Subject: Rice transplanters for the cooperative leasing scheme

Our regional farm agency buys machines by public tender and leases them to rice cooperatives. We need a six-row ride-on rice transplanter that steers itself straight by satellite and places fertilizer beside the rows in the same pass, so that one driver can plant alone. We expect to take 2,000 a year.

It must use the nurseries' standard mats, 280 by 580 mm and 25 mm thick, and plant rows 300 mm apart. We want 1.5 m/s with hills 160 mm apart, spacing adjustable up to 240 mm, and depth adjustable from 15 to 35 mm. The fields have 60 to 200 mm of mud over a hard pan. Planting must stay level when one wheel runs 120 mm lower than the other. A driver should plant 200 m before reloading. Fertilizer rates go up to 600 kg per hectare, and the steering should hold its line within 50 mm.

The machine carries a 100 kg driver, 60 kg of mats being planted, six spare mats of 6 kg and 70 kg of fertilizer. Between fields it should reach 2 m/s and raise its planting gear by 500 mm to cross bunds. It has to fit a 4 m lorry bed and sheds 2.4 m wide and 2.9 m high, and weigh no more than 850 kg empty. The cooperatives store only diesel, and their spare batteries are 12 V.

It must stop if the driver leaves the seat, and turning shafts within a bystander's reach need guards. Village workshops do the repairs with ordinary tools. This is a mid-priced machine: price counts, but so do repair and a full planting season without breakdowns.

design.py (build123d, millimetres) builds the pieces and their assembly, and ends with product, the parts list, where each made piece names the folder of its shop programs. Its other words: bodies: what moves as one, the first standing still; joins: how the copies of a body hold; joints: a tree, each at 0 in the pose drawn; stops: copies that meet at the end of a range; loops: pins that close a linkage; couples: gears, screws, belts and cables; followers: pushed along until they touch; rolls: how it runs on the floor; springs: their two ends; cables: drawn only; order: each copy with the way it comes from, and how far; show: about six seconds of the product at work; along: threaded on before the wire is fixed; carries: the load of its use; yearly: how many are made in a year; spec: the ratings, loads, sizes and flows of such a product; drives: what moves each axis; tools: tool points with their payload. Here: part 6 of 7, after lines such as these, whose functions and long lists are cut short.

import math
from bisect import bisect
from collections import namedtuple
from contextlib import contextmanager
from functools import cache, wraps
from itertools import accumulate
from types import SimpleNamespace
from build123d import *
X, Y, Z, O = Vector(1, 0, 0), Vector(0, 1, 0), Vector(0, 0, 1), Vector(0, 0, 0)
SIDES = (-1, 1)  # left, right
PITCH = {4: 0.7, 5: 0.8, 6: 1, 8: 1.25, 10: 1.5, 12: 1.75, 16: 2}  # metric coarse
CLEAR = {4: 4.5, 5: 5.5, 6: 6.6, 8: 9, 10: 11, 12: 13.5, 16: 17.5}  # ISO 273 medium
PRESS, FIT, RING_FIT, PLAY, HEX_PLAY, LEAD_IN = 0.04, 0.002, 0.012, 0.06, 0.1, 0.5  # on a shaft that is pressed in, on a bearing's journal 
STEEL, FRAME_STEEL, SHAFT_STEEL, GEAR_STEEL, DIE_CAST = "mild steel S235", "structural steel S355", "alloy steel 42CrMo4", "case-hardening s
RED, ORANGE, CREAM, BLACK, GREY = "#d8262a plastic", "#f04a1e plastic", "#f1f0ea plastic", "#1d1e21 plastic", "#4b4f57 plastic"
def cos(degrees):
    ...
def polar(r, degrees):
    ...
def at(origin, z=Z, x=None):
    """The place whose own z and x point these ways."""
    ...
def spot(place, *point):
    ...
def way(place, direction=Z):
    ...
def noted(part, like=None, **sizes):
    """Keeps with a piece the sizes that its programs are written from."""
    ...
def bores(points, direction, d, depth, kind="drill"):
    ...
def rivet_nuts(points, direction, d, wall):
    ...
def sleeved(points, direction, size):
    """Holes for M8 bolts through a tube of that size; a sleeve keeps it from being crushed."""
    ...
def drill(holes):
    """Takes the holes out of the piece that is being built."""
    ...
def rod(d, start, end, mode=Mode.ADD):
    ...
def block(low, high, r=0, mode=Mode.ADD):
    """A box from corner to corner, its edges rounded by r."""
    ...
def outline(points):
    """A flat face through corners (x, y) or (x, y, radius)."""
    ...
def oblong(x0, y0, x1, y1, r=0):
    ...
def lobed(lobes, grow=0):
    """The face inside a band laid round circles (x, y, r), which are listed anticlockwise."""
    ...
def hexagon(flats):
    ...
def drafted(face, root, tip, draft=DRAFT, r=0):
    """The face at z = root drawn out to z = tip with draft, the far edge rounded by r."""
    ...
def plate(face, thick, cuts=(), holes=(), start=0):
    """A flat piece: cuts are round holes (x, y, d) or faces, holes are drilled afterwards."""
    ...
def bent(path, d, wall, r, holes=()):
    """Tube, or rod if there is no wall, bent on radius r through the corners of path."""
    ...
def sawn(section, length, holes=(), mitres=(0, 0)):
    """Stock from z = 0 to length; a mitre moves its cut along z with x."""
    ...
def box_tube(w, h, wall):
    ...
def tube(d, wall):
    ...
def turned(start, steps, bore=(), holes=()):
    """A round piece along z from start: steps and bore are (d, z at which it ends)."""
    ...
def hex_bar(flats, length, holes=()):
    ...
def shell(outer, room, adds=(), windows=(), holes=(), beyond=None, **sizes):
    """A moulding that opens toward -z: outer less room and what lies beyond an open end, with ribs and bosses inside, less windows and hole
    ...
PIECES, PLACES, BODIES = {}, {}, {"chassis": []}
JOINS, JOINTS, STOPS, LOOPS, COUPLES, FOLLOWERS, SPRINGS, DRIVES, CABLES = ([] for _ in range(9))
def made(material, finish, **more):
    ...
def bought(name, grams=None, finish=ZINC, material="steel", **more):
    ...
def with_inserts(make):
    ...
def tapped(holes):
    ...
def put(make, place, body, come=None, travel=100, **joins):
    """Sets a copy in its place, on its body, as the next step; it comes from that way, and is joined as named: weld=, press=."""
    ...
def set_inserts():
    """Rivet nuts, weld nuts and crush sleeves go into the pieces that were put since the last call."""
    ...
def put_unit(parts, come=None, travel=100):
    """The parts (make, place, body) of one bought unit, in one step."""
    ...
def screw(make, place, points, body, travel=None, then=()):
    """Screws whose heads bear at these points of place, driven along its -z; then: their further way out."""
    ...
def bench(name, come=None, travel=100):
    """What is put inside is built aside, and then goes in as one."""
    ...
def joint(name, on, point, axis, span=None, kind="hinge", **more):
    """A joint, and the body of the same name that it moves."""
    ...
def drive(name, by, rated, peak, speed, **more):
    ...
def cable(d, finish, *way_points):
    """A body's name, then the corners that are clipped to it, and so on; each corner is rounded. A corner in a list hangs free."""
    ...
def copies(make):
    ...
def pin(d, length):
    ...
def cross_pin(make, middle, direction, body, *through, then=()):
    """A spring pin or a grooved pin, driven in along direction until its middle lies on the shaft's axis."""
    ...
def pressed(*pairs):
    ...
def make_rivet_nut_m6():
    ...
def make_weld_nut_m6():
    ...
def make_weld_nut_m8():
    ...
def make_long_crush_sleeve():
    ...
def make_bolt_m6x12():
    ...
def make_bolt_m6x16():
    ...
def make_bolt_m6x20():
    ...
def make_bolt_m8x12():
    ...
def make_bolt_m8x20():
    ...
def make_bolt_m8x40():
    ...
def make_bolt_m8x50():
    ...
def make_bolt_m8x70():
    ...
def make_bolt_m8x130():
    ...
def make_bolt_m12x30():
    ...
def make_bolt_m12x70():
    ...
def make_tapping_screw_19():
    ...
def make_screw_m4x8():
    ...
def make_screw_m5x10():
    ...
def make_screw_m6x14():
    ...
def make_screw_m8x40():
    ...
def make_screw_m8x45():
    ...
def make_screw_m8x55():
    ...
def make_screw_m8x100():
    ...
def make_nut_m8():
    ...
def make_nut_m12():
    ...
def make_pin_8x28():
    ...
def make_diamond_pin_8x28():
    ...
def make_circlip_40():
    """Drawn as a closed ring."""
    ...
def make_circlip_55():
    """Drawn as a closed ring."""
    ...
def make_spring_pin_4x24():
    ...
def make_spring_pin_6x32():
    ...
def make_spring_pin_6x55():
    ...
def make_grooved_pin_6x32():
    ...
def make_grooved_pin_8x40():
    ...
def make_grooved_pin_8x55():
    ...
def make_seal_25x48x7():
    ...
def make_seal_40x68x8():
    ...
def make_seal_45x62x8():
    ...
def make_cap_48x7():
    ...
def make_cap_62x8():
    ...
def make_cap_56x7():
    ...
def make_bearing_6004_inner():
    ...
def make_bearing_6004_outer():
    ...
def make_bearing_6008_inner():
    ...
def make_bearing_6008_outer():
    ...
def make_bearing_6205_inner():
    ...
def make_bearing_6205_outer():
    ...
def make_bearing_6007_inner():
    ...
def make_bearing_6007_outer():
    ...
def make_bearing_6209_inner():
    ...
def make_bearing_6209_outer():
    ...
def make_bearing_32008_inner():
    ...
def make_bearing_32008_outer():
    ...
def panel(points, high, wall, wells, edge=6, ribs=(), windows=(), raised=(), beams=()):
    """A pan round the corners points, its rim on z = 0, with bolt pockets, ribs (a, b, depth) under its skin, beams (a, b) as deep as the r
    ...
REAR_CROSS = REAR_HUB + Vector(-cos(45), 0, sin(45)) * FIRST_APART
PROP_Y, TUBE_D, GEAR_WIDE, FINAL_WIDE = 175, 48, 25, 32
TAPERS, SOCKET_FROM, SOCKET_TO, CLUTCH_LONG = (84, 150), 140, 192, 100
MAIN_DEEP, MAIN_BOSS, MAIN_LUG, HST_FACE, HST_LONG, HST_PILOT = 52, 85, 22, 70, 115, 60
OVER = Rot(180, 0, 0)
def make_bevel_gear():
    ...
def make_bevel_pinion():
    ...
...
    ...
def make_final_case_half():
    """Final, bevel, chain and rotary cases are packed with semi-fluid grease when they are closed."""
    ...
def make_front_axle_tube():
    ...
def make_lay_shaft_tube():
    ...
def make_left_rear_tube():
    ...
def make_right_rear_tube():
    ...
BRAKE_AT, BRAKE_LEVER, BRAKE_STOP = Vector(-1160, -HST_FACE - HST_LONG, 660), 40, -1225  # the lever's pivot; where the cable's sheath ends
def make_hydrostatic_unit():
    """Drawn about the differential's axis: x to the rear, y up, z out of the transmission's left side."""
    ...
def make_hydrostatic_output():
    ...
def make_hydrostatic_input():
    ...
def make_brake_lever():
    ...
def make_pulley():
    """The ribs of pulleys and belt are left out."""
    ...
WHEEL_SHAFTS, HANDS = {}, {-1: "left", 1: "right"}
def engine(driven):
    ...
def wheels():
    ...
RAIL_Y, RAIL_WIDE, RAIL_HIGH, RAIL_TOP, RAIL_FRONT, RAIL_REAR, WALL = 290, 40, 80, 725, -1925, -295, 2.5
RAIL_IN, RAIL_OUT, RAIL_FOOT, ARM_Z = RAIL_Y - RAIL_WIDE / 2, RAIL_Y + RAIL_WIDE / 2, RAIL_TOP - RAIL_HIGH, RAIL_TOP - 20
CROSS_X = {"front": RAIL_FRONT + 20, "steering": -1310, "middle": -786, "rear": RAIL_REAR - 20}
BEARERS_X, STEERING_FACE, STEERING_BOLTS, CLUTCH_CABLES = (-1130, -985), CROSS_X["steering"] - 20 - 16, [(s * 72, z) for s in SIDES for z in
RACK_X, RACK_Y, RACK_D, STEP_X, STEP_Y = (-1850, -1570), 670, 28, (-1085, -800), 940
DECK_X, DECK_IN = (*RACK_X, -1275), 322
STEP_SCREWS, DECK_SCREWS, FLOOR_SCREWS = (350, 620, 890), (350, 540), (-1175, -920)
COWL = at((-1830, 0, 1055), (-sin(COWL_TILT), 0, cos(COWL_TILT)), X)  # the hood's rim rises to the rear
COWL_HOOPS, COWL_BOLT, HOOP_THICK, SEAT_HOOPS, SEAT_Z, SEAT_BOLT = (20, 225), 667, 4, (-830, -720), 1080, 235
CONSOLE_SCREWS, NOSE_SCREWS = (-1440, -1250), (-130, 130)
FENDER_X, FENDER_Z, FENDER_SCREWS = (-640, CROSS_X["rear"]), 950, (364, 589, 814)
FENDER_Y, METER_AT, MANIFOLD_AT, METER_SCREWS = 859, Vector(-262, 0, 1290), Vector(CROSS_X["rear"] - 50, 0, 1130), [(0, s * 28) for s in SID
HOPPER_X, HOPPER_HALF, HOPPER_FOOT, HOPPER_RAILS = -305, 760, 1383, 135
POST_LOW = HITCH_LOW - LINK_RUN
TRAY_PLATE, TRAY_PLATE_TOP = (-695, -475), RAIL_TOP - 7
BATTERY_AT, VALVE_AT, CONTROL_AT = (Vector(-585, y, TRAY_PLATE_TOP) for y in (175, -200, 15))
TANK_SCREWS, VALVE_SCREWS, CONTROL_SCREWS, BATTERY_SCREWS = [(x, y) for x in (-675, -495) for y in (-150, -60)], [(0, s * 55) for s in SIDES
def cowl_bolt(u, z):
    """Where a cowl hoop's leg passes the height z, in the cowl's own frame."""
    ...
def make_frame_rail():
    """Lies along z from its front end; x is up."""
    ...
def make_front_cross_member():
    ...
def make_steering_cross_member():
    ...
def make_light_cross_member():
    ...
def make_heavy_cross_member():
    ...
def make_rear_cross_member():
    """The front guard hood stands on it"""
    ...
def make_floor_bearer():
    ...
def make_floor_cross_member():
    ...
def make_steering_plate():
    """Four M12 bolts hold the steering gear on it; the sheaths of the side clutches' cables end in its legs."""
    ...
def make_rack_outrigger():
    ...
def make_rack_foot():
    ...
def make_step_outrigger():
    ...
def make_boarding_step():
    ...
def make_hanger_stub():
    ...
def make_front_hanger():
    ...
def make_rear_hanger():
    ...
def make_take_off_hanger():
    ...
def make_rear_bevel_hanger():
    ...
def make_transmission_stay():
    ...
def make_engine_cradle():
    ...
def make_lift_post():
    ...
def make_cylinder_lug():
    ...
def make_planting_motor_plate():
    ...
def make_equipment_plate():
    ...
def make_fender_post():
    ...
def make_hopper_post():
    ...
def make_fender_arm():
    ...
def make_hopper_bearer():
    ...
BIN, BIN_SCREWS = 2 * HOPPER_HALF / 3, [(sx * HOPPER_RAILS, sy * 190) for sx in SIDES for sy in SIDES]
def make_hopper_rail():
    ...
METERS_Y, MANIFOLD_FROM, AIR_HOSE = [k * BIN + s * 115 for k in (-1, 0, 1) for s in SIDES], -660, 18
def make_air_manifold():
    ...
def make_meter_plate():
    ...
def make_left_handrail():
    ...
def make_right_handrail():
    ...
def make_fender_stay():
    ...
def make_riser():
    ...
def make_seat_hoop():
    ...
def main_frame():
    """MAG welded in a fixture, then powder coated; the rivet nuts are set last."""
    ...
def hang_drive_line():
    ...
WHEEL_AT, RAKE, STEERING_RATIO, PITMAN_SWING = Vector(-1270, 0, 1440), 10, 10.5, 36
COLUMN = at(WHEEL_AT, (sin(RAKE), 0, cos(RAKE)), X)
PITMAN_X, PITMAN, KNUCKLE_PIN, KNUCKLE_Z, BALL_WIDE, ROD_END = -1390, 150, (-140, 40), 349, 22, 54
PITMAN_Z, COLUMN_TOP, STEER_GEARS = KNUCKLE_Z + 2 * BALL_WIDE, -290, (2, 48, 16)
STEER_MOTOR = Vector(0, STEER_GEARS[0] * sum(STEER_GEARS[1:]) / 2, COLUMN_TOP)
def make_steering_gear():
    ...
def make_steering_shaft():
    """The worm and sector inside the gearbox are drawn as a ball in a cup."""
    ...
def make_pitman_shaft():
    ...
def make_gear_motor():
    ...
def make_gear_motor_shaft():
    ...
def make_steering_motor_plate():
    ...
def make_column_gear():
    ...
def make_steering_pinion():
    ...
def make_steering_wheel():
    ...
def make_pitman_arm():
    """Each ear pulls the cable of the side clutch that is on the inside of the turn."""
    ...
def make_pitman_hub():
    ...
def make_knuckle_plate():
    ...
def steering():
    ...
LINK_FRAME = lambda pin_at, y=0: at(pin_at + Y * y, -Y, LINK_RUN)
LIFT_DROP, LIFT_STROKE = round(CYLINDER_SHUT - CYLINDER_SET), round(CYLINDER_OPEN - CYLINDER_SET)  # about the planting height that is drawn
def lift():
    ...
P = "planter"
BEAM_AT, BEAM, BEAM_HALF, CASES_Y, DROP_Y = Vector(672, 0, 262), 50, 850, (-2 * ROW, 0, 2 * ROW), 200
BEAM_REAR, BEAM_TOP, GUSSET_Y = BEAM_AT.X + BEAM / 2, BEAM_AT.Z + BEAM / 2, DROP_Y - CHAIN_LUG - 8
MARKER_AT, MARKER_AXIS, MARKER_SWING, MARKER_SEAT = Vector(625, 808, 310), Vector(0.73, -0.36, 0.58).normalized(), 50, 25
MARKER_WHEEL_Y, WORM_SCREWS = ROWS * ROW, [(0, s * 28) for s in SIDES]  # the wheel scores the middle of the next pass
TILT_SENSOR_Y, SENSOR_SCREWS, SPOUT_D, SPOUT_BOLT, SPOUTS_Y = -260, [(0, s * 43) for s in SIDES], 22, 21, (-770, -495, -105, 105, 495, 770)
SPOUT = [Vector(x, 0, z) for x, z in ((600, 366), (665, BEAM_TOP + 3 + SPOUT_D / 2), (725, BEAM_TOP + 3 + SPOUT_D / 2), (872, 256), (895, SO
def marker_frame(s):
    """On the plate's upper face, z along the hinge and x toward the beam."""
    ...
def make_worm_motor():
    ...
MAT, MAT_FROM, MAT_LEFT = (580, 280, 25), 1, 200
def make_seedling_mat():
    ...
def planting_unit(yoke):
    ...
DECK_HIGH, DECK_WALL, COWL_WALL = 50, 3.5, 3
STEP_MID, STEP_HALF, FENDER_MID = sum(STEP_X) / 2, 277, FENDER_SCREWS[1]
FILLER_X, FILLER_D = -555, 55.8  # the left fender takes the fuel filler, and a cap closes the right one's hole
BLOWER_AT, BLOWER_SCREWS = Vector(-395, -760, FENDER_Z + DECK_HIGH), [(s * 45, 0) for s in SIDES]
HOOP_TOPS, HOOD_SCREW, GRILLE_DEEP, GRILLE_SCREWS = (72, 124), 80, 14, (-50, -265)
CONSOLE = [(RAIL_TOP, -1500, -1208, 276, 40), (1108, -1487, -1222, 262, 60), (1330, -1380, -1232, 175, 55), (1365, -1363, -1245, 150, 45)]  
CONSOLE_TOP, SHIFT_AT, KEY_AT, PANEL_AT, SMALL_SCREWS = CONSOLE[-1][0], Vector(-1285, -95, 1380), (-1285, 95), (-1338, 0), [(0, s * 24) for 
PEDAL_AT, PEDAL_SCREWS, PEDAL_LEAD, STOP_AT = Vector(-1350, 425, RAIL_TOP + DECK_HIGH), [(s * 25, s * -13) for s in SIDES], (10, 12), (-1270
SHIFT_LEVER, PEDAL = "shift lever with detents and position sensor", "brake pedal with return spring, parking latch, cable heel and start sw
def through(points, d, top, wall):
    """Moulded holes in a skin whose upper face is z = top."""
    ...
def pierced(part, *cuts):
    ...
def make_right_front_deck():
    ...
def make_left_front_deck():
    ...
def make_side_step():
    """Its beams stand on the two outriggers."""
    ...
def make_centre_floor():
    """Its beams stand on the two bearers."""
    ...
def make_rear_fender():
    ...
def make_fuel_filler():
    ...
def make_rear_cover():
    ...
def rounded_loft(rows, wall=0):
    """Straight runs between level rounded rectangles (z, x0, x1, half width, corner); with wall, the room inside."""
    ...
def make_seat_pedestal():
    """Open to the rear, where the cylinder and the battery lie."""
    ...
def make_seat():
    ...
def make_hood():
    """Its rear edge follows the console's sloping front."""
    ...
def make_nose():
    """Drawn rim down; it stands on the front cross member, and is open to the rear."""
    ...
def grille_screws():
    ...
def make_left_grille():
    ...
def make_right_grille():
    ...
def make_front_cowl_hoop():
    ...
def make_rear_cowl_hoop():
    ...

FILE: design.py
@made("PP", GREY)
def make_console():
    rows = [(z - RAIL_TOP, *rest) for z, *rest in CONSOLE]
    top, ears = rows[-1][0], [(x, s * RAIL_Y) for x in CONSOLE_SCREWS for s in SIDES]
    outer = rounded_loft(rows).fuse(*(drafted(oblong(x - 14, min(y * 0.9, y * 1.04), x + 14, max(y * 0.9, y * 1.04), 6), 0, COWL_WALL) for x, y in ears))
    column = spot(COLUMN, 0, 0, (CONSOLE_TOP - WHEEL_AT.Z) / cos(RAKE))
    screws = [(c[0] + x, c[1] + y) for c in (tuple(SHIFT_AT), PANEL_AT) for x, y in SMALL_SCREWS]
    cuts = through(ears, CLEAR[6], COWL_WALL, COWL_WALL - 0.5) + through(screws, CLEAR[5], top, COWL_WALL) + through([(column.X, 0)], 24, top, COWL_WALL) + through([KEY_AT, STOP_AT], 19, top, COWL_WALL)
    cuts += through([(PANEL_AT[0], 70), (SHIFT_AT.X, SHIFT_AT.Y)], 12, top, COWL_WALL)
    return shell(outer, rounded_loft(rows, COWL_WALL), [], cuts, wall=COWL_WALL)


@bought("instrument panel 12 V with CAN, warning lamps and steering switches", 320, "#202a36 plastic", "ABS", threads=tapped(bores(SMALL_SCREWS, Z, 5, 10)))
def make_instrument_panel():
    with BuildPart() as p:
        with BuildSketch(Plane.XZ):
            add(outline([(-22, 0), (22, 0), (22, 12, 3), (-22, 34, 5)]))
        extrude(amount=105, both=True)
        drill(bores(SMALL_SCREWS, Z, 5, 10))
    return p.part


@bought(SHIFT_LEVER, 95, "black plastic", "PA6", threads=tapped(bores([(*p, -15) for p in SMALL_SCREWS], Z, 5, 9)))
def make_shift_base():
    with BuildPart() as p:
        add(drafted(oblong(-24, -32, 24, 32, 8), -15, 15, 4, 6))
        rod(10.1, Y * -33, Y * 14, Mode.SUBTRACT)
        drill(bores([(*q, -15) for q in SMALL_SCREWS], Z, 5, 9))
    return p.part


@bought(SHIFT_LEVER, 80, "#f0641e plastic", "PA6")
def make_shift_lever():
    path = [(0, 13.9, 0), (0, -122, 0), (-46, -134, 77)]
    with BuildPart() as p:
        add(bent(path, 10, 0, 14))
        add(pin(36, 62).moved(at(Vector(path[-1]) - Z * 8, Vector(path[-1]) - Vector(path[-2]))))
    return p.part


@bought("key switch 12 V 30 A, off-on-start, for a hole of 19", 45, "chrome", "zinc")
def make_key_switch():
    return turned(-34, [(19.1, 0), (26, 5), (12, 22)])


@bought("latching stop button with mushroom head, for a hole of 19", 40, "#d01818 plastic", "PA6")
def make_stop_button():
    return turned(-34, [(19.1, 0), (24, 4), (14, 12), (32, 22)])


@bought(PEDAL, 300, "black paint", threads=tapped(bores(PEDAL_SCREWS, Z, 6, 10)))
def make_pedal_base():
    with BuildPart() as p:
        block((-36, -20, 0), (50, 20, 42))
        block((-36, -7, 12), (50, 7, 42), mode=Mode.SUBTRACT)
        rod(6, (BRAKE_LEVER, 0, 0), (BRAKE_LEVER, 0, 12), Mode.SUBTRACT)
        rod(10.1, (0, -16, 30), (0, 16, 30), Mode.SUBTRACT)
        drill(bores(PEDAL_SCREWS, Z, 6, 10))
    return p.part


@bought(PEDAL, 260, "black rubber")
def make_pedal():
    with BuildPart() as p:
        rod(10, Y * -15.9, Y * 15.9)
        rod(12, (0, 0, -6), (0, 0, 110))
        block((0, -5, -5), (BRAKE_LEVER + 6, 5, 5))
        block((2, -45, 70), (16, 45, 130), 5)
    return p.part


def driver_station(steering_shaft):
    C, on_rails = "chassis", Pos(0, 0, RAIL_TOP)
    fix = lambda place, points, wall: screw(make_bolt_m6x16, place, [(x, y, wall) for x, y in points], C, 62)
    put(make_nose, COWL * Pos(0, 0, -2) * OVER, C, -X, 200)
    screw(make_bolt_m6x16, on_rails, [(CROSS_X["front"], y, COWL_WALL) for y in NOSE_SCREWS], C, 400)
    lever = joint("shift lever", C, SHIFT_AT, Y, [-18, 18])
    with bench("console", way(COLUMN), 720):
        housing = put(make_console, on_rails, C)
        top = lambda x, y, z=0: Pos(x, y, CONSOLE_TOP + z)
        put(make_instrument_panel, top(*PANEL_AT), C, Z, 20)
        screw(make_screw_m5x10, top(*PANEL_AT, -COWL_WALL) * OVER, SMALL_SCREWS, C, 650)
        JOINTS[-1]["holds_by"] = put_unit([(make_shift_base, Pos(SHIFT_AT), C), (make_shift_lever, Pos(SHIFT_AT), lever)], Z, 20)
        screw(make_screw_m5x10, top(SHIFT_AT.X, SHIFT_AT.Y, -COWL_WALL) * OVER, SMALL_SCREWS, C, 650)
        for make, point in ((make_key_switch, KEY_AT), (make_stop_button, STOP_AT)):
            put(make, top(*point), C, Z, 45, press=housing)  # its ring nut holds it
    screw(make_bolt_m6x16, on_rails, [(x, s * RAIL_Y, COWL_WALL) for x in CONSOLE_SCREWS for s in SIDES], C)
    with bench("cowl", [Vector(-6, 0, 40), Z * 450]):
        put(make_hood, COWL, C)
        for make, u, high in zip((make_front_cowl_hoop, make_rear_cowl_hoop), COWL_HOOPS, HOOP_TOPS):
            frame = COWL * Pos(u, 0, high - HOOP_THICK / 2) * Rot(0, 0, 90)
            with bench(make.title.lower(), -way(COWL), 140):
                put(make, frame, C)
                set_inserts()
            screw(make_tapping_screw_19, frame * OVER, [(s * HOOD_SCREW, 0, HOOP_THICK / 2) for s in SIDES], C, 140)
        for s, make in zip(SIDES, (make_left_grille, make_right_grille)):
            frame = at(Y * (s * RAIL_IN), Y * s, X)
            put(make, frame, C, Y * s, 30)
            screw(make_bolt_m6x12, frame, [(x, -s * z, 2.5) for x, z in grille_screws()], C, 24)
    for s in SIDES:
        screw(make_bolt_m8x50, at(Y * (s * RAIL_OUT), Y * s, X), [(spot(COWL, u, 0, cowl_bolt(u, COWL_BOLT)).X, -s * COWL_BOLT) for u in COWL_HOOPS], C)
    cross_pin(make_spring_pin_6x55, spot(COLUMN, 0, 0, -50), -Y, "steering", put(make_steering_wheel, COLUMN, "steering", way(COLUMN), 60), steering_shaft)
    put(make_centre_pole, at((CROSS_X["front"] - 20, 0, ARM_Z), -X, Z), C, -X, 70)
    put(make_nut_m8, at((CROSS_X["front"] + 20, 0, ARM_Z), X), C, [X * 14, Z * -90, X * -200])
    put(make_rear_cover, Pos(0, 0, FENDER_Z), C, [Z * 60, X * 480, Y * 1300])
    fix(Pos(0, 0, FENDER_Z), [(x, y) for x in FENDER_X for y in NOSE_SCREWS], COWL_WALL)
    put(make_seat_pedestal, on_rails, C, Z, 400)
    put(make_seat, Pos(0, 0, SEAT_Z + DECK_WALL), C, [X * -30, Z * 300])
    screw(make_bolt_m8x20, Pos(0, 0, SEAT_Z + DECK_WALL + 4), [(x, s * SEAT_BOLT) for x in SEAT_HOOPS for s in SIDES], C)
    put(make_centre_floor, on_rails, C, Z, 120)
    fix(on_rails, [(x, s * RAIL_Y) for x in FLOOR_SCREWS for s in SIDES], DECK_WALL)
    put(make_left_front_deck, on_rails, C, Z, 80)
    pedal = joint("brake pedal", C, PEDAL_AT + Z * 30, -Y, [0, 25])
    with bench("right front deck", Z, 80):
        put(make_right_front_deck, on_rails, C)
        unit = JOINTS[-1]["holds_by"] = put_unit([(make_pedal_base, Pos(PEDAL_AT), C), (make_pedal, Pos(PEDAL_AT + Z * 30), pedal)], Z, 20)
        screw(make_bolt_m6x12, Pos(PEDAL_AT - Z * DECK_WALL) * OVER, [(x, -y) for x, y in PEDAL_SCREWS], C, 62)
    COUPLES.append({"follows": "brake lever", "drive": pedal, "ratio": 1, "cable": True})  # the brake works with the engine and the controller dead
    for s in SIDES:
        fix(on_rails, [(x, s * y) for x in DECK_X for y in DECK_SCREWS], DECK_WALL)
        put(make_side_step, Pos(STEP_MID, 0, RAIL_TOP) * Rot(0, 0, 90 - 90 * s), C, Z, 80)
        fix(on_rails, [(x, s * y) for x in STEP_X for y in STEP_SCREWS], DECK_WALL)
        fender = put(make_rear_fender, Pos(0, s * FENDER_MID, FENDER_Z), C, [Z * 10, X * 450])
        fix(Pos(0, 0, FENDER_Z), [(x, s * y) for x in FENDER_X for y in FENDER_SCREWS], DECK_WALL)
        put(make_fuel_filler if s < 0 else make_cap_56x7, Pos(FILLER_X, s * FENDER_MID, FENDER_Z + DECK_HIGH - 6 * (s > 0)), C, Z, 90, press=fender)


# ---------------------------------------------------------------- spare-mat racks, arch and receiver

RACK_FOOT, RACK_TOP, RACK_BAR, LOOP_Y, LOOP_TOP, ARCH_BOLTS = 585, 2070, 1845, RACK_Y + 25, 1705, (-1745, -1675)
SHELVES, SHELF_X, SHELF_Y, SHELF, SHELF_HIGH, SHELF_RIB = (1075, 1300, 1525), -1825, 875, (604, 322), 30, 9
SHELF_SCREWS = [(x - SHELF_X, s * 110) for x in RACK_X for s in SIDES]
ARCH_AT, ARCH_HALF, RECEIVER_SCREWS = Vector(-1880, 0, 2510), 590, [(sx * 48, sy * 70) for sx in SIDES for sy in SIDES]
STALK_FOOT, STALK_TOP, STICK = Vector(-1705, RACK_Y, RACK_BAR + 11), Vector(-1615, 950, 2190), [(RACK_X[1] + 14, RACK_Y, 640), (-1480, RACK_Y, 640), (-1325, 1050, 770), (-1195, 1050, 332)]
MIRROR, RECEIVER = "rear-view mirror 150 x 270 with clamp for 14", "satellite receiver with attitude sensor, 12 V, CAN, 10 Hz"

RACK = "#3f4147 paint"


@with_inserts
@made(FRAME_STEEL, RACK)
def make_rack_post():
    holes = sleeved([(x, RACK_D / 2, ARM_Z + z) for x in RACK_X for z in (-35, -105)], -Y, RACK_D) + sleeved([(x, 0, RACK_TOP + RACK_D / 2) for x in ARCH_BOLTS], -Z, RACK_D)
    return bent([(RACK_X[0], 0, RACK_FOOT), (RACK_X[0], 0, RACK_TOP), (RACK_X[1], 0, RACK_TOP), (RACK_X[1], 0, RACK_FOOT)], RACK_D, 2.5, 60, holes)


@made(STEEL, RACK)
def make_rack_bar():
    return sawn(tube(22, 2), RACK_X[1] - RACK_X[0] - RACK_D)


@made(STEEL, RACK)
def make_shelf_loop():
    return bent([(RACK_X[0], 0, SHELVES[0] - 40), (RACK_X[0], 0, LOOP_TOP), (RACK_X[1], 0, LOOP_TOP), (RACK_X[1], 0, SHELVES[0] - 40)], 22, 2, 50)


@with_inserts
@made(STEEL, RACK)
def make_shelf_arm():
    start = LOOP_Y + 11
    return sawn(box_tube(20, 20, WALL), 300, rivet_nuts([(10, 0, SHELF_Y + y - start) for _, y in SHELF_SCREWS[:2]], -X, 6, WALL))


@made("PP", CREAM)
def make_shelf():
    """Drawn rim down."""
    (x, y), wall = (v / 2 for v in SHELF), 3
    slots = [oblong(u - 36, v - 17, u + 36, v + 17, 12) for u in (-240, -150, -60, 30, 120, 205) for v in (-55, 0, 55)]
    tray = panel([(-x, -y, 14), (x, -y, 14), (x, y, 14), (-x, y, 14)], SHELF_HIGH, wall, [], 6, [((12 - x, v), (x - 12, v), SHELF_RIB) for v in (-132, -84, -27.5, 27.5, 84, 132)], slots)
    return pierced(tray, *through(SHELF_SCREWS, CLEAR[6], SHELF_HIGH, wall))


@made(STEEL, RACK)
def make_mirror_stalk():
    reach, high = math.hypot(*tuple(STALK_TOP - STALK_FOOT)[:2]), (STALK_TOP - STALK_FOOT).Z
    return bent([O, Z * 45, (reach, 0, high - 85), (reach, 0, high)], 14, 0, 28)


@bought(MIRROR, 330, "black plastic", "PP")
def make_mirror_shell():
    with BuildPart() as p:
        extrude(Plane.YZ.offset(10) * oblong(-55, -170, 95, 100, 35), 22)
        fillet(p.edges().group_by(Axis.X)[0], 12)
        rod(28, Z * -45, Z * 10)
        rod(14, Z * -45, O, Mode.SUBTRACT)
    return p.part


@bought(MIRROR, 170, "#cfd0c6 paint", "glass")
def make_mirror_glass():
    with BuildPart() as p:
        extrude(Plane.YZ.offset(32) * oblong(-51, -166, 91, 96, 31), 2)
    return p.part


def side_stick(s):
    return bent([(x, s * y, z) for x, y, z in STICK], 10, 0, 20)


@made(STEEL, "#b9bcc0 paint")
def make_left_side_stick():
    """It hangs over the last planted row, for the driver to steer by."""
    return side_stick(-1)


@made(STEEL, "#b9bcc0 paint")
def make_right_side_stick():
    return side_stick(1)


@bought("centre sighting pole 8 x 950 with M8 stud", 400, "#8a8c90 paint", threads=[{"male": True, "d": 8, "pitch": PITCH[8], "from": [0, 0, -25], "to": [0, 0, -52]}])
def make_centre_pole():
    with BuildPart() as p:
        add(bent([Z * -52, Z * 100, (930, 0, 135)], 8, 0, 20))
        rod(16, O, Z * 10)
    return p.part


@with_inserts
@made(FRAME_STEEL, RACK)
def make_arch():
    foot = RACK_TOP + RACK_D
    side = [(ARCH_BOLTS[1] + 50, RACK_Y, foot), (RACK_X[0], RACK_Y, foot), (ARCH_AT.X, ARCH_HALF, ARCH_AT.Z)]
    return bent([(x, -y, z) for x, y, z in side] + side[::-1], RACK_D, 2, 60, sleeved([(x, s * RACK_Y, foot + RACK_D / 2) for x in ARCH_BOLTS for s in SIDES], -Z, RACK_D))


@made(STEEL, RACK)
def make_receiver_plate():
    return plate(oblong(-65, -90, 65, 90, 12), 4, [(*p, CLEAR[6]) for p in RECEIVER_SCREWS])


@bought("double tube clamp 28 with star knob", 120, "black plastic", "PA6")
def make_arch_clamp():
    """Round the rack's top and the arch's foot, its knob toward +y."""
    with BuildPart() as p:
        block((-20, -10, -22), (20, 26, RACK_D + 22), 6)
        rod(12, (0, 24, RACK_D / 2), (0, 36, RACK_D / 2))
        with BuildSketch(Plane.XZ.offset(-50)):
            with Locations((0, RACK_D / 2)):
                Circle(18)
                with PolarLocations(18, 5):
                    Circle(7)
        extrude(amount=15)
        extrude(Plane.YZ * outline([(-11, -RACK_D / 2), (RACK_D / 2, -RACK_D / 2, 13), (RACK_D / 2, 1.5 * RACK_D, 13), (-11, 1.5 * RACK_D)]), 20, both=True, mode=Mode.SUBTRACT)
    return p.part


@bought(RECEIVER, 1100, "#33353c plastic", "ABS", threads=tapped(bores(RECEIVER_SCREWS, Z, 6, 12)))
def make_receiver_base():
    with BuildPart() as p:
        add(drafted(oblong(-85, -110, 85, 110, 28), 62, 0, 5))
        drill(bores(RECEIVER_SCREWS, Z, 6, 12))
    return p.part


@bought(RECEIVER, 300, "#e2403c plastic", "ASA")
def make_receiver_dome():
    return drafted(oblong(-85, -110, 85, 110, 28), 62, 102, 12, 14)


@bought("field camera 12 V on a jointed arm, with clamp for 28", 380, "black plastic", "PA6")
def make_camera():
    with BuildPart() as p:
        rod(50, Y * -22, Y * 22)
        rod(20, (0, 0, -18), (0, -72, -175))
        block((-35, -125, -250), (30, -50, -165), 16)
        rod(34, (-30, -88, -208), (-48, -88, -208))
        rod(RACK_D, Y * -30, Y * 30, Mode.SUBTRACT)
        block((0, -30, -RACK_D / 2), (30, 30, RACK_D / 2), mode=Mode.SUBTRACT)
    return p.part


def racks():
    C = "chassis"
    for s, stick in zip(SIDES, (make_left_side_stick, make_right_side_stick)):
        out, flip = Y * s, lambda v: Vector(v.X, s * v.Y, v.Z)
        with bench(f"{HANDS[s]} rack", out, 200):
            post = put(make_rack_post, Pos(0, s * RACK_Y, 0), C)
            rung = put(make_rack_bar, at((RACK_X[0] + RACK_D / 2, s * RACK_Y, RACK_BAR), X), C, out, 40, weld=post)
            loop = put(make_shelf_loop, Pos(0, s * LOOP_Y, 0), C, out, 40, weld=post)
            for x in RACK_X:
                for z in SHELVES:
                    put(make_shelf_arm, at((x, s * (LOOP_Y + 11), z - 10), out, Z), C, out, 30, weld=loop)
            stalk = put(make_mirror_stalk, at(flip(STALK_FOOT), Z, flip(STALK_TOP - STALK_FOOT)), C, out, 120, weld=rung)
            put(stick, Location(), C, X, 40, weld=post)
            set_inserts()
        screw(make_bolt_m8x40, at(Y * (s * (RACK_Y + RACK_D / 2)), out, X), [(x, -s * (ARM_Z + z)) for x in RACK_X for z in (-35, -105)], C)
        for k, z in enumerate(SHELVES):
            shelf = put(make_shelf, Pos(SHELF_X, s * SHELF_Y, z + SHELF_HIGH) * OVER, C, out, 340)
            screw(make_bolt_m6x16, Pos(SHELF_X, s * SHELF_Y, z + 3), SHELF_SCREWS, C, 50)
            if k < 2 or s > 0:
                put(make_seedling_mat, Pos(SHELF_X - MAT[0] / 2, s * SHELF_Y, z + 3 + SHELF_RIB), C, [Z * 30, out * 340], rests=shelf)
        frame = at(flip(STALK_TOP), Z, X) * Rot(0, 0, -12 * s)
        JOINS.append([put_unit([(make_mirror_shell, frame, C), (make_mirror_glass, frame, C)], Z, 60)[0], stalk, "clamp"])
    top = Pos(ARCH_AT + Z * (RACK_D / 2))
    with bench("arch", Z, 100):
        arch = put(make_arch, Location(), C)
        put(make_receiver_plate, top, C, Z, 20, weld=arch)
        set_inserts()
        put_unit([(make, top * Pos(0, 0, 4), C) for make in (make_receiver_base, make_receiver_dome)], Z, 20)
        screw(make_bolt_m6x12, top * OVER, RECEIVER_SCREWS, C)
        put(make_camera, Pos(ARCH_AT - Y * 200), C, -X, 50, clamp=arch)
    for x, y in ((x, s * RACK_Y) for x in ARCH_BOLTS for s in SIDES):
        screw(make_bolt_m8x70, Pos(x, y, RACK_TOP + 1.5 * RACK_D), [(0, 0)], C)
        put(make_nut_m8, at((x, y, RACK_TOP - RACK_D / 2), -Z), C, -Z, 25)
    for s in SIDES:
        put(make_arch_clamp, Pos(sum(ARCH_BOLTS) / 2, s * RACK_Y, RACK_TOP) * Rot(0, 0, 90 - 90 * s), C, Y * s, 40, clamp=arch)


# ---------------------------------------------------------------- fertilizer unit

BIN_HIGH, BIN_WIDE, FUNNEL_WALL, LID_LAP, METER_D, METER_WIDE, METER_HEX = 169, 320, 2.5, 14, 53, 42, 10
METER_X, METER_DOWN, AIR_INLET = METER_AT.X - HOPPER_X, HOPPER_FOOT + FUNNEL_WALL - METER_AT.Z, 158
FUNNEL = [(0, -116, 116, 102, 14), (58, METER_X - 31, METER_X + 31, 25.5, 4.5), (128, METER_X - 29, METER_X + 29, 24, 4.5), (170, METER_X - 15, METER_X + 15, 15, 12), (200, METER_X - 14, METER_X + 14, 14, 12)]
METER_KNOB_Y = 815
METER_MOTOR = "worm gear motor 12 V 36 W, 4 N m at 60 rpm, hollow hexagon 10, with encoder"


@made("PP", "#94858f plastic")
def make_hopper_bin():
    """Drawn rim down."""
    x, y = BIN_WIDE / 2, BIN / 2 - 0.5
    tub = panel([(-x, -y, 20), (x, -y, 20), (x, y, 20), (-x, y, 20)], BIN_HIGH, 3, [], 7, windows=[oblong(-108, s * 115 - 62, 108, s * 115 + 62, 12) for s in SIDES])
    return pierced(tub, *through(BIN_SCREWS, CLEAR[6], BIN_HIGH, 3))


@made("PP", "#cfc6c4 plastic")
def make_hopper_lid():
    """It lifts off; its ribs lie on the bins' rims."""
    x, y, high = BIN_WIDE / 2 + 9, HOPPER_HALF + 9, 52
    ribs = [((u, 25 - y), (u, y - 25), high - DECK_WALL - LID_LAP) for u in (-90, 90)]
    return panel([(-x, -y, 30), (x, -y, 30), (x, y, 30), (-x, y, 30)], high, DECK_WALL, [], 24, ribs, raised=[((u, 70 - y), (u, y - 70)) for u in (-115, 115)])


@made("PP", BLACK)
def make_funnel():
    """Two funnels with their metering chambers, drawn flange down."""
    def cup(y, wall):
        rows = [(z + (z == 200) * 2 * wall, *rest) for z, *rest in FUNNEL]
        return rounded_loft(rows, wall).moved(Pos(0, y, 0))

    flange = drafted(oblong(-HOPPER_RAILS - 15, -235, HOPPER_RAILS + 15, 235, 12), 0, FUNNEL_WALL)
    holes = [h for s in SIDES for h in bores([(METER_X, s * 115 - 26, METER_DOWN)], Y, 12, 52)]
    holes += [h for s in SIDES for h in bores([(METER_X - 24, s * 115, AIR_INLET)], X, AIR_HOSE, 14)]
    return shell(flange.fuse(*(cup(s * 115, 0) for s in SIDES)), Compound([cup(s * 115, FUNNEL_WALL) for s in SIDES]), [], through(BIN_SCREWS, CLEAR[6], FUNNEL_WALL, 2), holes, wall=FUNNEL_WALL)


@made("aluminium 6063-T6", "aluminium")
def make_meter_roller():
    """Cut from a fluted extrusion; a turn meters 44 cm3, and no granule passes between its lands and the chamber's walls."""
    flutes = [polar(r, 36 * k + a) for k in range(10) for r, a in ((METER_D / 2, -4.5), (METER_D / 2, 4.5), (13, 9), (13, 27))]
    blank = sawn({"type": "polygon", "outline": [(round(x, 2), round(y, 2)) for x, y in flutes]}, METER_WIDE, bores([O], Z, METER_HEX, METER_WIDE))
    with BuildPart() as p:
        add(blank)
        extrude(hexagon(METER_HEX + HEX_PLAY), METER_WIDE, mode=Mode.SUBTRACT)
    return noted(p.part, blank)


@made("stainless steel 303", "stainless steel")
def make_meter_shaft():
    return hex_bar(METER_HEX, HOPPER_HALF + METER_KNOB_Y + 25)


@bought("domed hand knob 100, hexagon bore 10, with set screw", 130, "#f3f3f0 plastic", "PP")
def make_meter_knob():
    with BuildPart() as p:
        with BuildSketch(Plane.XZ):
            add(outline([(0, 0), (14, 0), (14, 20), (50, 20, 6), (48, 62, 28), (0, 66)]))
        revolve(axis=Axis.Z)
        extrude(hexagon(METER_HEX - PRESS), 25, mode=Mode.SUBTRACT)
    return p.part


@bought(METER_MOTOR, 1200, "#eeeeea paint", "aluminium", threads=tapped(bores(WORM_SCREWS, -Z, 6, 12)))
def make_meter_motor():
    with BuildPart() as p:
        add(make_worm_motor())
        rod(16.1, O, Z * -20, Mode.SUBTRACT)
    return p.part


@bought(METER_MOTOR, 15, "steel")
def make_meter_motor_sleeve():
    with BuildPart() as p:
        rod(16, Z * -0.1, Z * -19.9)
        extrude(hexagon(METER_HEX - PRESS), -16, mode=Mode.SUBTRACT)
    return p.part


@bought("radial blower 12 V 180 W, 3 m3/min", 2600, "#f3f3f0 plastic", "PP", threads=tapped(bores(BLOWER_SCREWS, Z, 6, 12)))
def make_blower():
    outlet = MANIFOLD_AT + Y * MANIFOLD_FROM - BLOWER_AT
    with BuildPart() as p:
        add(drafted(lobed([(0, 0, 92), (35, 0, 88)]), 0, 85, 4, 22))
        add(drafted(lobed([(0, 0, 52)]), 80, 255, 2, 10))
        rod(60, outlet, outlet - Y * 75)
        block((outlet.X - 5, outlet.Y - 85, 60), (outlet.X + 60, outlet.Y - 25, outlet.Z + 32), 14)
        rod(56, outlet, outlet - Y * 20, Mode.SUBTRACT)
        drill(bores(BLOWER_SCREWS, Z, 6, 12))
    return p.part


def fertilizer():
    C, shaft_end = "chassis", 20 - HOPPER_HALF - 4
    meter = joint("meter", C, METER_AT + Y * (shaft_end - 10), Y)
    put(make_blower, Pos(BLOWER_AT), C, [Z * 20, -Y * 260])
    screw(make_bolt_m6x12, Pos(BLOWER_AT - Z * DECK_WALL) * OVER, BLOWER_SCREWS, C, 62)
    bins, seat = [], at(METER_AT + Y * shaft_end, Y, -X)
    unit = put_unit([(make_meter_motor, seat, C), (make_meter_motor_sleeve, seat, meter)], -Y, 30)
    screw(make_bolt_m6x12, seat * Pos(0, 0, 4), METER_SCREWS, C)
    for k in (-1, 0, 1):
        foot = Pos(HOPPER_X, k * BIN, HOPPER_FOOT + FUNNEL_WALL)
        put(make_funnel, foot * OVER, C, Z, 220)
        for s in SIDES:
            put(make_meter_roller, at(METER_AT + Y * (k * BIN + s * 115 - METER_WIDE / 2), Y, X), meter, Z, 130)
        bins.append(put(make_hopper_bin, foot * Pos(0, 0, BIN_HIGH) * OVER, C, Z, 60))
        screw(make_bolt_m6x20, foot * Pos(0, 0, 3), BIN_SCREWS, C, 190)
    shaft = put(make_meter_shaft, at(METER_AT + Y * (shaft_end - 16), Y, X), meter, Y, 1620)
    put(make_meter_knob, at(METER_AT + Y * METER_KNOB_Y, Y, X), meter, Y, 30, press=shaft)
    put(make_hopper_lid, Pos(HOPPER_X, 0, HOPPER_FOOT + FUNNEL_WALL + BIN_HIGH - LID_LAP), C, Z, 60, rests=bins[1])
    pressed((unit[1], shaft))  # a hexagon with a set screw
    drive(meter, unit, 4, 8, 360)  # 2.6 l a minute to each row: 750 kg a hectare at full speed


# ---------------------------------------------------------------- supply, controller and hydraulics

BOARD, BOARD_SCREWS, BOARD_Z = (140, 88), [(sx * 64, sy * 38) for sx in SIDES for sy in SIDES], 12
CONTROL_BOX = "sealed die-cast enclosure 160 x 110 x 48 with flanges, glands and snap-on lid"


@bought("lead-acid battery 12 V 44 Ah with foot rails and 60 A main fuse", 11000, "#2a2c30 plastic", "lead")
def make_battery():
    with BuildPart() as p:
        block((-92, -85, 0), (92, 85, 165), 4)
        block((-112, -60, 0), (112, 60, 8))
        for s in SIDES:
            rod(17, (55, s * 55, 160), (55, s * 55, 180))  # both posts stand clear of the frame
        drill(bores([(*q, 8) for q in BATTERY_SCREWS], -Z, CLEAR[6], 8))
    return p.part


@bought("valve block 12 V: relief 160 bar (110 for planting), priority for steering, proportional valves for lift and planting, with lock valve and spin-on return filter", 3700, "aluminium", "aluminium")
def make_valve_block():
    with BuildPart() as p:
        block((-42, -45, 0), (42, 45, 85), 3)
        block((-20, -65, 0), (20, 65, 8))
        rod(60, (40, -12, 52), (110, -12, 52))  # filter
        for x, y in ((-20, -22), (20, -22), (0, 22)):
            rod(34, (x, y, 80), (x, y, 135))
        drill(bores([(*q, 8) for q in VALVE_SCREWS], -Z, CLEAR[6], 8))
    return p.part


@bought("fuel tank 11 l with sender and filler spigot", 1900, "#e4dfcf plastic", "HDPE", threads=tapped(bores(TANK_SCREWS, -Z, 8, 14)))
def make_fuel_tank():
    with BuildPart() as p:
        block((-700, -255, -155), (-400, 70, -6), 18)
        for x, y in TANK_SCREWS:
            rod(24, (x, y, -10), (x, y, 0))
        rod(36, (-435, -205, -12), (-435, -205, 60))
        rod(25, (-435, -205, 42), (-435, -262, 42))
        drill(bores(TANK_SCREWS, -Z, 8, 14))
    return p.part


@bought(CONTROL_BOX, 330, "aluminium", "aluminium", threads=tapped(bores([(*q, BOARD_Z) for q in BOARD_SCREWS], -Z, 4, 9)))
def make_control_box():
    with BuildPart() as p:
        extrude(oblong(-78, -53, 78, 53, 6), 44)
        block((-97, -14, 0), (97, 14, 4))
        extrude(oblong(-75, -50, 75, 50, 3).moved(Pos(0, 0, 3)), 41, mode=Mode.SUBTRACT)
        for x, y in BOARD_SCREWS:
            rod(9, (x, y, 2), (x, y, BOARD_Z))
        drill(bores([(*q, BOARD_Z) for q in BOARD_SCREWS], -Z, 4, 9) + bores([(*q, 4) for q in CONTROL_SCREWS], -Z, CLEAR[6], 4) + [h for s in SIDES for h in bores([(s * 78, y, 28) for y in (-30, 30)], X * -s, 22, 3)])
    return p.part


@bought(CONTROL_BOX, 130, "aluminium", "aluminium")
def make_control_box_lid():
    with BuildPart() as p:
        extrude(oblong(-78, -53, 78, 53, 6).moved(Pos(0, 0, 44)), 3)
    return p.part


@made("FR4", "green")
def make_control_board():
    return plate(oblong(-BOARD[0] / 2, -BOARD[1] / 2, BOARD[0] / 2, BOARD[1] / 2, 2), 1.6, [(*p, 4.3) for p in BOARD_SCREWS])


@bought("fuse and relay box 12 V 60 A with main and drive contactors, blower relay and two-pole seat relay, sealed, keyed plugs", 560, "black plastic", "PA6")
def make_fuse_box():
    with BuildPart() as p:
        block((-25, -115, 0), (25, 115, 48), 4)
        block((-12, -142, 0), (12, 142, 4))
        drill(bores([(0, y, 4) for y in NOSE_SCREWS], -Z, CLEAR[6], 4))
    return p.part


def equipment():
    C = "chassis"
    for make, centre, points in ((make_battery, BATTERY_AT, BATTERY_SCREWS), (make_valve_block, VALVE_AT, VALVE_SCREWS)):
        put(make, Pos(centre), C, [Z * 9, X * 80, Y * math.copysign(450, centre.Y)])
        screw(make_bolt_m6x16, Pos(centre + Z * 8), points, C)
    with bench("controller", [Z * 9, X * 100, Z * 300]):
        put(make_control_box, Pos(CONTROL_AT), C)
        put(make_control_board, Pos(CONTROL_AT + Z * BOARD_Z), C, Z, 40)
        screw(make_screw_m4x8, Pos(CONTROL_AT + Z * (BOARD_Z + 1.6)), BOARD_SCREWS, C, 40)
        put(make_control_box_lid, Pos(CONTROL_AT), C, Z, 20)
    screw(make_bolt_m6x12, Pos(CONTROL_AT + Z * 4), CONTROL_SCREWS, C)
    put(make_fuel_tank, Pos(0, 0, TRAY_PLATE_TOP - 3), C, -Z, 300)
    screw(make_bolt_m8x12, Pos(0, 0, TRAY_PLATE_TOP), TANK_SCREWS, C)


def looms():
    C, black, red = "chassis", "black rubber", "#b02020 plastic"
    box = lambda x, y, z=28: tuple(CONTROL_AT + Vector(x, y, z))
    forward = lambda y, z, lane, x: [(-822, y, z), (-875, lane, 668), (x, lane, 668)]  # over the middle cross member, then under the floor
    cable(11, red, C, (-538.5, 120, 891), (-735, 120, 891), (-735, 235, 738), *forward(235, 738, 235, -1450), (-1555, 90, 705), (-1560, -20, 705))  # starter
    cable(11, black, C, (-530, 238.5, 891), (-530, 290, 891), (-530, 290, RAIL_TOP))  # earth
    cable(7, red, C, (-536, 114, 888), (-580, 100, 888), (-725, 100, 888), (-725, 180, 736), *forward(180, 736, 180, -1170), (-1235, 90, 670), (-1240, 90, 752), (-1285, 90, 752))  # fuse box
    cable(10, black, C, box(-68, 28), box(-125, 30), (-765, 150, 746), *forward(150, 746, 150, -1160), (-1228, 60, 665), (-1235, 60, 752), (-1285, 60, 752))  # controller
    cable(4, black, C, (KEY_AT[0], KEY_AT[1] - 5, CONSOLE_TOP - 34), (KEY_AT[0], KEY_AT[1] - 5, 1300), (*STOP_AT, 1300), (*STOP_AT, CONSOLE_TOP - 34))  # stop button
    for d, y, *path in ((6, 105, (-1310, 105, 850), (-1290, 122, 1200), (*KEY_AT, 1280), (*KEY_AT, CONSOLE_TOP - 34)), (6, 85, (-1310, 85, 850), (-1330, 122, 960), (-1325, 122, 1220), (PANEL_AT[0], 70, 1300), (PANEL_AT[0], 70, CONSOLE_TOP)),
                        (5, -95, (-1310, -95, 1200), (SHIFT_AT.X, -95, 1270), SHIFT_AT - Z * 15), (8, 55, (-1312, 55, 830), (-1362, 64, 920), spot(COLUMN, *STEER_MOTOR - Z * 165)),
                        (5, -45, (-1310, -45, 810), (-1365, -48, 810), (-1365, -48, RAIL_TOP))):
        cable(d, black, C, (CROSS_X["steering"], y, RAIL_TOP + 48), *path)  # key, panel, shift lever, steering motor, steering angle
    lead = PEDAL_AT + Vector(*PEDAL_LEAD)
    cable(5, black, C, (-1285, 108, 745), (-1255, 108, 745), (-1255, 140, 638), (-1300, 290, 638), (lead.X, lead.Y, 638), lead)  # pedal switch
    cable(6, black, C, (-1285, -100, 750), (-1245, -100, 750), (-1245, -110, 660), (-1185, -110, 660))  # swash plate servo
    cable(7, black, C, (-1335, 100, 750), (-1440, 100, 750), (-1440, 100, 660), (-1585, 100, 645))  # engine
    cable(7, black, C, (-1335, 85, 740), (-1400, 85, 740), (-1400, 245, 650), (-1640, 245, 630), (-1700, 400, 630), (-1869, RACK_Y, 555), (-1869, RACK_Y, 2110), (-1899, ARCH_HALF - 3, 2500),
          (-1899, 200, 2500), (-1952, 60, 2470), (-1952, 60, 2528))  # receiver
    cable(4, black, C, (-1952, -60, 2528), (-1952, -60, 2470), (-1897, -295, 2420), (-1897, -295, 2345))  # camera
    cable(8, black, C, box(-42, -35), box(-120, -35), (-705, -170, 746), (-627, -170, 746))  # valve coils
    cable(4, black, C, (-674, -9, SEAT_Z + DECK_WALL), (-674, -9, 960), (-700, -9, 900), (-740, 130, 765), *forward(130, 746, 130, -1150), (-1219, 48, 665), (-1235, 42, 752), (-1285, 42, 752))  # seat switch
    cable(4, black, C, box(42, -22.5), box(122, -22.5))  # planting speed
    cable(6, black, C, box(28, 33, 27), box(36, -28, 27))  # the planting loom's second plug
    cable(8, black, C, (-1285, 20, 752), (-1245, 20, 752), (-1235, 95, 665), *forward(100, 746, 100, -1160)[::-1], (-740, 72, 750), (-640, 76, 790), (-473, 76, 800), (-473, 30, 885), (-473, -790, 885), (-235, -790, 885),
          (-235, -770, 1170), (-346, -760, 1170))  # blower, from its own fuse and relay
    cable(5, black, C, box(-27, 34), box(0, 33, 35), box(104, 32, 33), (-481, 47, 800), (-481, 34, 870))  # the meter's leads join the blower's loom
    cable(5, black, C, (-347, -760, 1215), (-215, -774, 1215), (-85, -774, 1230), (-85, -774, 1290), (-127, -774, 1290))  # meter
    link = lambda u, v: spot(LINK_FRAME(POST_LOW, -78), u, v)
    junction = lambda x, y, z: (BEAM_AT.X + x, TILT_SENSOR_Y + y, BEAM_TOP + z)
    cable(10, black, C, box(42, -31), box(100, -31), (-445, -72, 768), (-330, -78, 765), [(-200, -78, 775)], "lower link", link(170, 28), link(330, -45), link(460, -45), [(400, -200, 380)],
          P, junction(-110, 0, 70), junction(-60, 0, 18), junction(-22, 0, 18))  # planting unit
    cable(6, black, P, junction(-8, 15, 34), junction(-8, 15, 120), (530, -205, 560), (530, -205, 700), [(530, -190, 760)], "levelling actuator", (515, -135, 740), (515, -94, 740))
    cable(6, black, P, junction(8, -15, 34), junction(8, -15, 110), (662, -560, 466), [(662, -600, 506)], "depth actuator", (637, -635, 481), (629, -668, 479))
    for s, x in zip(SIDES, (-12, 12)):
        motor = marker_frame(s) * Pos(0, 0, -6)
        cable(5, black, P, junction(-22, x, 8), junction(-50, x, 8), junction(-50, x, -57), junction(0, x + s * 50, -57), (BEAM_AT.X, s * 680, 230), (560, s * 690, 250), spot(motor, -100, -s * 85 * way(motor, Y).Y, -30),
              spot(motor, -100, -s * 26 * way(motor, Y).Y, -30))  # markers
    cable(4, black, P, junction(-22, 22, 22), junction(-42, 22, 22), (630, -215, 262), (630, -32, 262))  # float sensor


def hoses():
    """Each ends at its port or spout; the unions and clips are left out."""
    C, black = "chassis", "black rubber"
    cable(16, black, C, (-1040, -202, 645), (-885, -202, 645), (-835, -228, 742), (-627, -228, 742))  # pump to valve block
    cable(16, black, C, (-627, -185, 785), (-845, -165, 785), (-850, -120, 615), (-850, 250, 600), (-1535, 248, 600), (-1535, 248, 780), (-1615, 248, 780))  # return, to the cooler
    cable(16, black, C, (-1615, 248, 855), (-1515, 248, 855), (-1515, 225, 560), (-1225, 225, 545), (-1225, 55, 545))  # cooler to the transmission case
    cable(13, black, C, (-627, -228, 785), (-855, -240, 785), (-880, -205, 556), (-1220, -205, 556), (-1270, -140, 655), (-1390, -140, 655), (-1390, -55, 655))  # steering
    cable(13, black, C, (-1390, -55, 610), (-1390, -120, 610), (-1185, -120, 610))
    cable(13, black, C, (-555, -185, 803), (-555, -185, 893), (-620, -146, 893), "lift cylinder", (-733, -80, 896), spot(PLACES["Cylinder barrel"][0], 42, 0, 60))
    cable(13, black, C, (-543, -166, 740), (-435, -166 + 15, 740), (-435, -34, 740))  # planting motor
    cable(13, black, C, (-543, -166, 757), (-385, -166 + 15, 745), (-385, -34, 745))
    cable(10, black, C, (-700, 45, 620), (-750, 45, 620), (-830, 255, 622), (-1440, 255, 622), (-1520, 125, 605), (-1585, 125, 605))  # fuel
    cable(25, black, C, (FILLER_X, -FENDER_MID, FENDER_Z + DECK_HIGH - 75), (FILLER_X, -FENDER_MID, 790), (-435, -370, 765), (-435, -262, TRAY_PLATE_TOP + 39))  # fuel filler
    inlet = (SPOUT[0] - SPOUT[1]).normalized()
    for y, spout in zip(METERS_Y, SPOUTS_Y):
        throat, end, wide = HOPPER_FOOT + FUNNEL_WALL - AIR_INLET, SPOUT[0] + Y * spout, math.copysign(max(abs(spout), 260), spout)
        cable(AIR_HOSE, black, C, MANIFOLD_AT + Vector(0, y, 28), (MANIFOLD_AT.X, y, throat), (METER_AT.X - 18, y, throat))
        cable(22, "#77736b plastic", C, (METER_AT.X, y, HOPPER_FOOT + FUNNEL_WALL - FUNNEL[-1][0] + 6), (METER_AT.X, y, 1085), (-130, y * 0.7 + wide * 0.3, 1050), [(250, wide, 800)],
              P, *([(410, wide, 480)] if wide == spout else [(330, wide, 430), (440, spout, 412)]), end + inlet * 70, end)


def pull_cables():
    """Bowden cables: the brake's, and one for each side clutch."""
    C, black, (ear, z) = "chassis", "black rubber", CLUTCH_CABLES
    heel, tip = PEDAL_AT + X * BRAKE_LEVER, BRAKE_AT + Vector(0, -8, -BRAKE_LEVER)
    cable(5, black, "brake pedal", heel + Z * 25, C, heel - Z * 25, (heel.X, heel.Y, 630), (heel.X, 140, 630), (heel.X, 70, 560), (heel.X, -120, 560), (heel.X, tip.Y, tip.Z), (BRAKE_STOP - 25, tip.Y, tip.Z),
          "brake lever", tip - X * 6)
    for s in SIDES:
        lever = REAR_CROSS + Vector(-72, PROP_Y + s * (MAIN_DEEP + 15.5 + CLUTCH_LONG / 2), 0)
        cable(5, black, "pitman", (PITMAN_X, s * ear, PITMAN_Z + 10), C, (PITMAN_X, s * ear, z), (-1300, s * ear, z), (-1260, s * 80, 458), (-880, s * 80, 458), (-380, lever.Y, 458), (-300, lever.Y, lever.Z), lever)  # under the propeller shaft's guard


def assemble():
    main_frame()
    equipment()
    pulley = hang_drive_line()
    steering_shaft = steering()
    engine(pulley)
    put(make_fuse_box, Pos(CROSS_X["steering"], 0, RAIL_TOP), "chassis", X, 80)
    screw(make_bolt_m6x16, Pos(CROSS_X["steering"], 0, RAIL_TOP + 4), [(0, y) for y in NOSE_SCREWS], "chassis")
    planting_unit(lift())
    tyres = wheels()
    driver_station(steering_shaft)
    fertilizer()
    racks()
    looms()
    hoses()
    pull_cables()
    return tyres


TYRES = assemble()
CARDAN_LOOP = ("planting", "lift", "levelling")
for entry in JOINTS:
    if entry["name"] in CARDAN_LOOP:
        entry["after"] = {name: 0 for name in CARDAN_LOOP if name != entry["name"]}

SHOWN = ("left rear wheel", "steering", *CARDAN_LOOP, "depth", "left marker", "right marker", "meter")
SHOW = [(2, True, 120, 0, 1440, 0, 0, 0, 0, 0, 180),
        (1, False, 120, 0, 1440, LIFT_STROKE, 0, 0, 0, MARKER_SWING, 180),
        (0.8, False, 160, 250, 1440, LIFT_STROKE, 12, 0, 0, MARKER_SWING, 180),
        (0.8, False, 200, 0, 1440, LIFT_STROKE, 0, 5, 0, MARKER_SWING, 180),
        (1, False, 200, 0, 1440, 0, 0, 0, -MARKER_SWING, MARKER_SWING, 180),
        (1, True, 260, 0, 2160, 0, 0, 0, -MARKER_SWING, MARKER_SWING, 270)]

if __name__ == "__main__":
    assembly = Compound(children=[
        *copies(make_frame_rail),  # Frame rail
        *copies(make_front_cross_member),  # Front cross member
        *copies(make_steering_cross_member),  # Steering cross member
        *copies(make_heavy_cross_member),  # Heavy cross member
        *copies(make_rear_cross_member),  # Rear cross member
        *copies(make_floor_bearer),  # Floor bearer
        *copies(make_floor_cross_member),  # Floor cross member
        *copies(make_rack_outrigger),  # Rack outrigger
        *copies(make_rack_foot),  # Rack foot
        *copies(make_step_outrigger),  # Step outrigger
        *copies(make_boarding_step),  # Boarding step
        *copies(make_hanger_stub),  # Hanger stub
        *copies(make_front_hanger),  # Front hanger
        *copies(make_rear_hanger),  # Rear hanger
        *copies(make_lift_post),  # Lift post
        *copies(make_cylinder_lug),  # Cylinder lug
        *copies(make_fender_post),  # Fender post
        *copies(make_fender_arm),  # Fender arm
        *copies(make_hopper_post),  # Hopper post
        *copies(make_fender_stay),  # Fender stay
        *copies(make_riser),  # Riser
        *copies(make_hopper_bearer),  # Hopper bearer
        *copies(make_engine_cradle),  # Engine cradle
        *copies(make_hopper_rail),  # Hopper rail
        *copies(make_air_manifold),  # Air manifold
        *copies(make_left_handrail),  # Left handrail
        *copies(make_right_handrail),  # Right handrail
        *copies(make_meter_plate),  # Meter plate
        *copies(make_light_cross_member),  # Light cross member
        *copies(make_seat_hoop),  # Seat hoop
        *copies(make_transmission_stay),  # Transmission stay
        *copies(make_steering_plate),  # Steering plate
        *copies(make_take_off_hanger),  # Take off hanger
        *copies(make_rear_bevel_hanger),  # Rear bevel hanger
        *copies(make_planting_motor_plate),  # Planting motor plate
        *copies(make_equipment_plate),  # Equipment plate
        *copies(make_rivet_nut_m6),  # Rivet nut M6
        *copies(make_long_crush_sleeve),  # Long crush sleeve
        *copies(make_weld_nut_m8),  # Weld nut M8
        *copies(make_weld_nut_m6),  # Weld nut M6
        *copies(make_cap_56x7),  # Cap 56x7
        *copies(make_battery),  # Battery
        *copies(make_bolt_m6x16),  # Bolt M6x16
        *copies(make_valve_block),  # Valve block
        *copies(make_control_box),  # Control box
        *copies(make_control_board),  # Control board
        *copies(make_screw_m4x8),  # Screw M4x8
        *copies(make_control_box_lid),  # Control box lid
        *copies(make_bolt_m6x12),  # Bolt M6x12
        *copies(make_fuel_tank),  # Fuel tank
        *copies(make_bolt_m8x12),  # Bolt M8x12
        *copies(make_left_transmission_case),  # Left transmission case
        *copies(make_hydrostatic_unit),  # Hydrostatic unit
        *copies(make_hydrostatic_output),  # Hydrostatic output
        *copies(make_hydrostatic_input),  # Hydrostatic input

        *copies(make_brake_lever),  # Brake lever
        *copies(make_first_pinion),  # First pinion
        *copies(make_grooved_pin_8x40),  # Grooved pin 8x40
        *copies(make_bolt_m8x130),  # Bolt M8x130
        *copies(make_pulley),  # Pulley
        *copies(make_bearing_6008_inner),  # Bearing 6008 inner
        *copies(make_bearing_6008_outer),  # Bearing 6008 outer
        *copies(make_cap_48x7),  # Cap 48x7
        *copies(make_pin_8x28),  # Pin 8x28
        *copies(make_diamond_pin_8x28),  # Diamond pin 8x28
        *copies(make_first_wheel),  # First wheel
        *copies(make_lay_shaft),  # Lay shaft
        *copies(make_second_pinion),  # Second pinion
        *copies(make_differential),  # Differential
        *copies(make_differential_wheel),  # Differential wheel
        *copies(make_right_transmission_case),  # Right transmission case
        *copies(make_screw_m8x40),  # Screw M8x40
        *copies(make_oil_plug),  # Oil plug
        *copies(make_lay_shaft_tube),  # Lay shaft tube
        *copies(make_large_bevel_case_half),  # Large bevel case half
        *copies(make_gear_sleeve),  # Gear sleeve
        *copies(make_large_bevel_pinion),  # Large bevel pinion
        *copies(make_pinion_quill),  # Pinion quill
        *copies(make_bearing_32008_inner),  # Bearing 32008 inner
        *copies(make_bearing_32008_outer),  # Bearing 32008 outer
        *copies(make_circlip_40),  # Circlip 40
        *copies(make_seal_40x68x8),  # Seal 40x68x8
        *copies(make_propeller_shaft),  # Propeller shaft
        *copies(make_propeller_guard),  # Propeller guard
        *copies(make_large_bevel_gear),  # Large bevel gear
        *copies(make_screw_m8x45),  # Screw M8x45
        *copies(make_bolt_m12x70),  # Bolt M12x70
        *copies(make_nut_m12),  # Nut M12
        *copies(make_rear_cross_shaft),  # Rear cross shaft
        *copies(make_side_clutch_case),  # Side clutch case
        *copies(make_side_clutch_pack),  # Side clutch pack
        *copies(make_left_side_shaft),  # Left side shaft
        *copies(make_left_rear_tube),  # Left rear tube
        *copies(make_final_case_half),  # Final case half
        *copies(make_bearing_6209_inner),  # Bearing 6209 inner
        *copies(make_bearing_6209_outer),  # Bearing 6209 outer
        *copies(make_cap_62x8),  # Cap 62x8
        *copies(make_bearing_6007_inner),  # Bearing 6007 inner
        *copies(make_bearing_6007_outer),  # Bearing 6007 outer
        *copies(make_final_pinion),  # Final pinion
        *copies(make_rear_axle),  # Rear axle
        *copies(make_rear_final_wheel),  # Rear final wheel
        *copies(make_grooved_pin_8x55),  # Grooved pin 8x55
        *copies(make_seal_45x62x8),  # Seal 45x62x8
        *copies(make_half_shaft),  # Half shaft
        *copies(make_bevel_gear),  # Bevel gear
        *copies(make_gear_spacer),  # Gear spacer
        *copies(make_bevel_case_half),  # Bevel case half
        *copies(make_bearing_6205_inner),  # Bearing 6205 inner
        *copies(make_bearing_6205_outer),  # Bearing 6205 outer
        *copies(make_front_axle_tube),  # Front axle tube
        *copies(make_quill),  # Quill
        *copies(make_bearing_6004_inner),  # Bearing 6004 inner
        *copies(make_bearing_6004_outer),  # Bearing 6004 outer
        *copies(make_kingpin_seal),  # Kingpin seal
        *copies(make_kingpin_bush),  # Kingpin bush
        *copies(make_circlip_55),  # Circlip 55
        *copies(make_kingpin_shaft),  # Kingpin shaft
        *copies(make_bevel_pinion),  # Bevel pinion
        *copies(make_grooved_pin_6x32),  # Grooved pin 6x32
        *copies(make_front_stub_axle),  # Front stub axle
        *copies(make_seal_25x48x7),  # Seal 25x48x7
        *copies(make_right_side_shaft),  # Right side shaft
        *copies(make_right_rear_tube),  # Right rear tube
        *copies(make_screw_m8x100),  # Screw M8x100
        *copies(make_screw_m8x55),  # Screw M8x55
        *copies(make_steering_gear),  # Steering gear
        *copies(make_steering_shaft),  # Steering shaft
        *copies(make_pitman_shaft),  # Pitman shaft
        *copies(make_bolt_m12x30),  # Bolt M12x30
        *copies(make_steering_motor_plate),  # Steering motor plate
        *copies(make_gear_motor),  # Gear motor
        *copies(make_gear_motor_shaft),  # Gear motor shaft
        *copies(make_screw_m6x14),  # Screw M6x14
        *copies(make_steering_pinion),  # Steering pinion
        *copies(make_spring_pin_4x24),  # Spring pin 4x24
        *copies(make_column_gear),  # Column gear
        *copies(make_spring_pin_6x32),  # Spring pin 6x32
        *copies(make_pitman_arm),  # Pitman arm
        *copies(make_pitman_hub),  # Pitman hub
        *copies(make_knuckle_plate),  # Knuckle plate
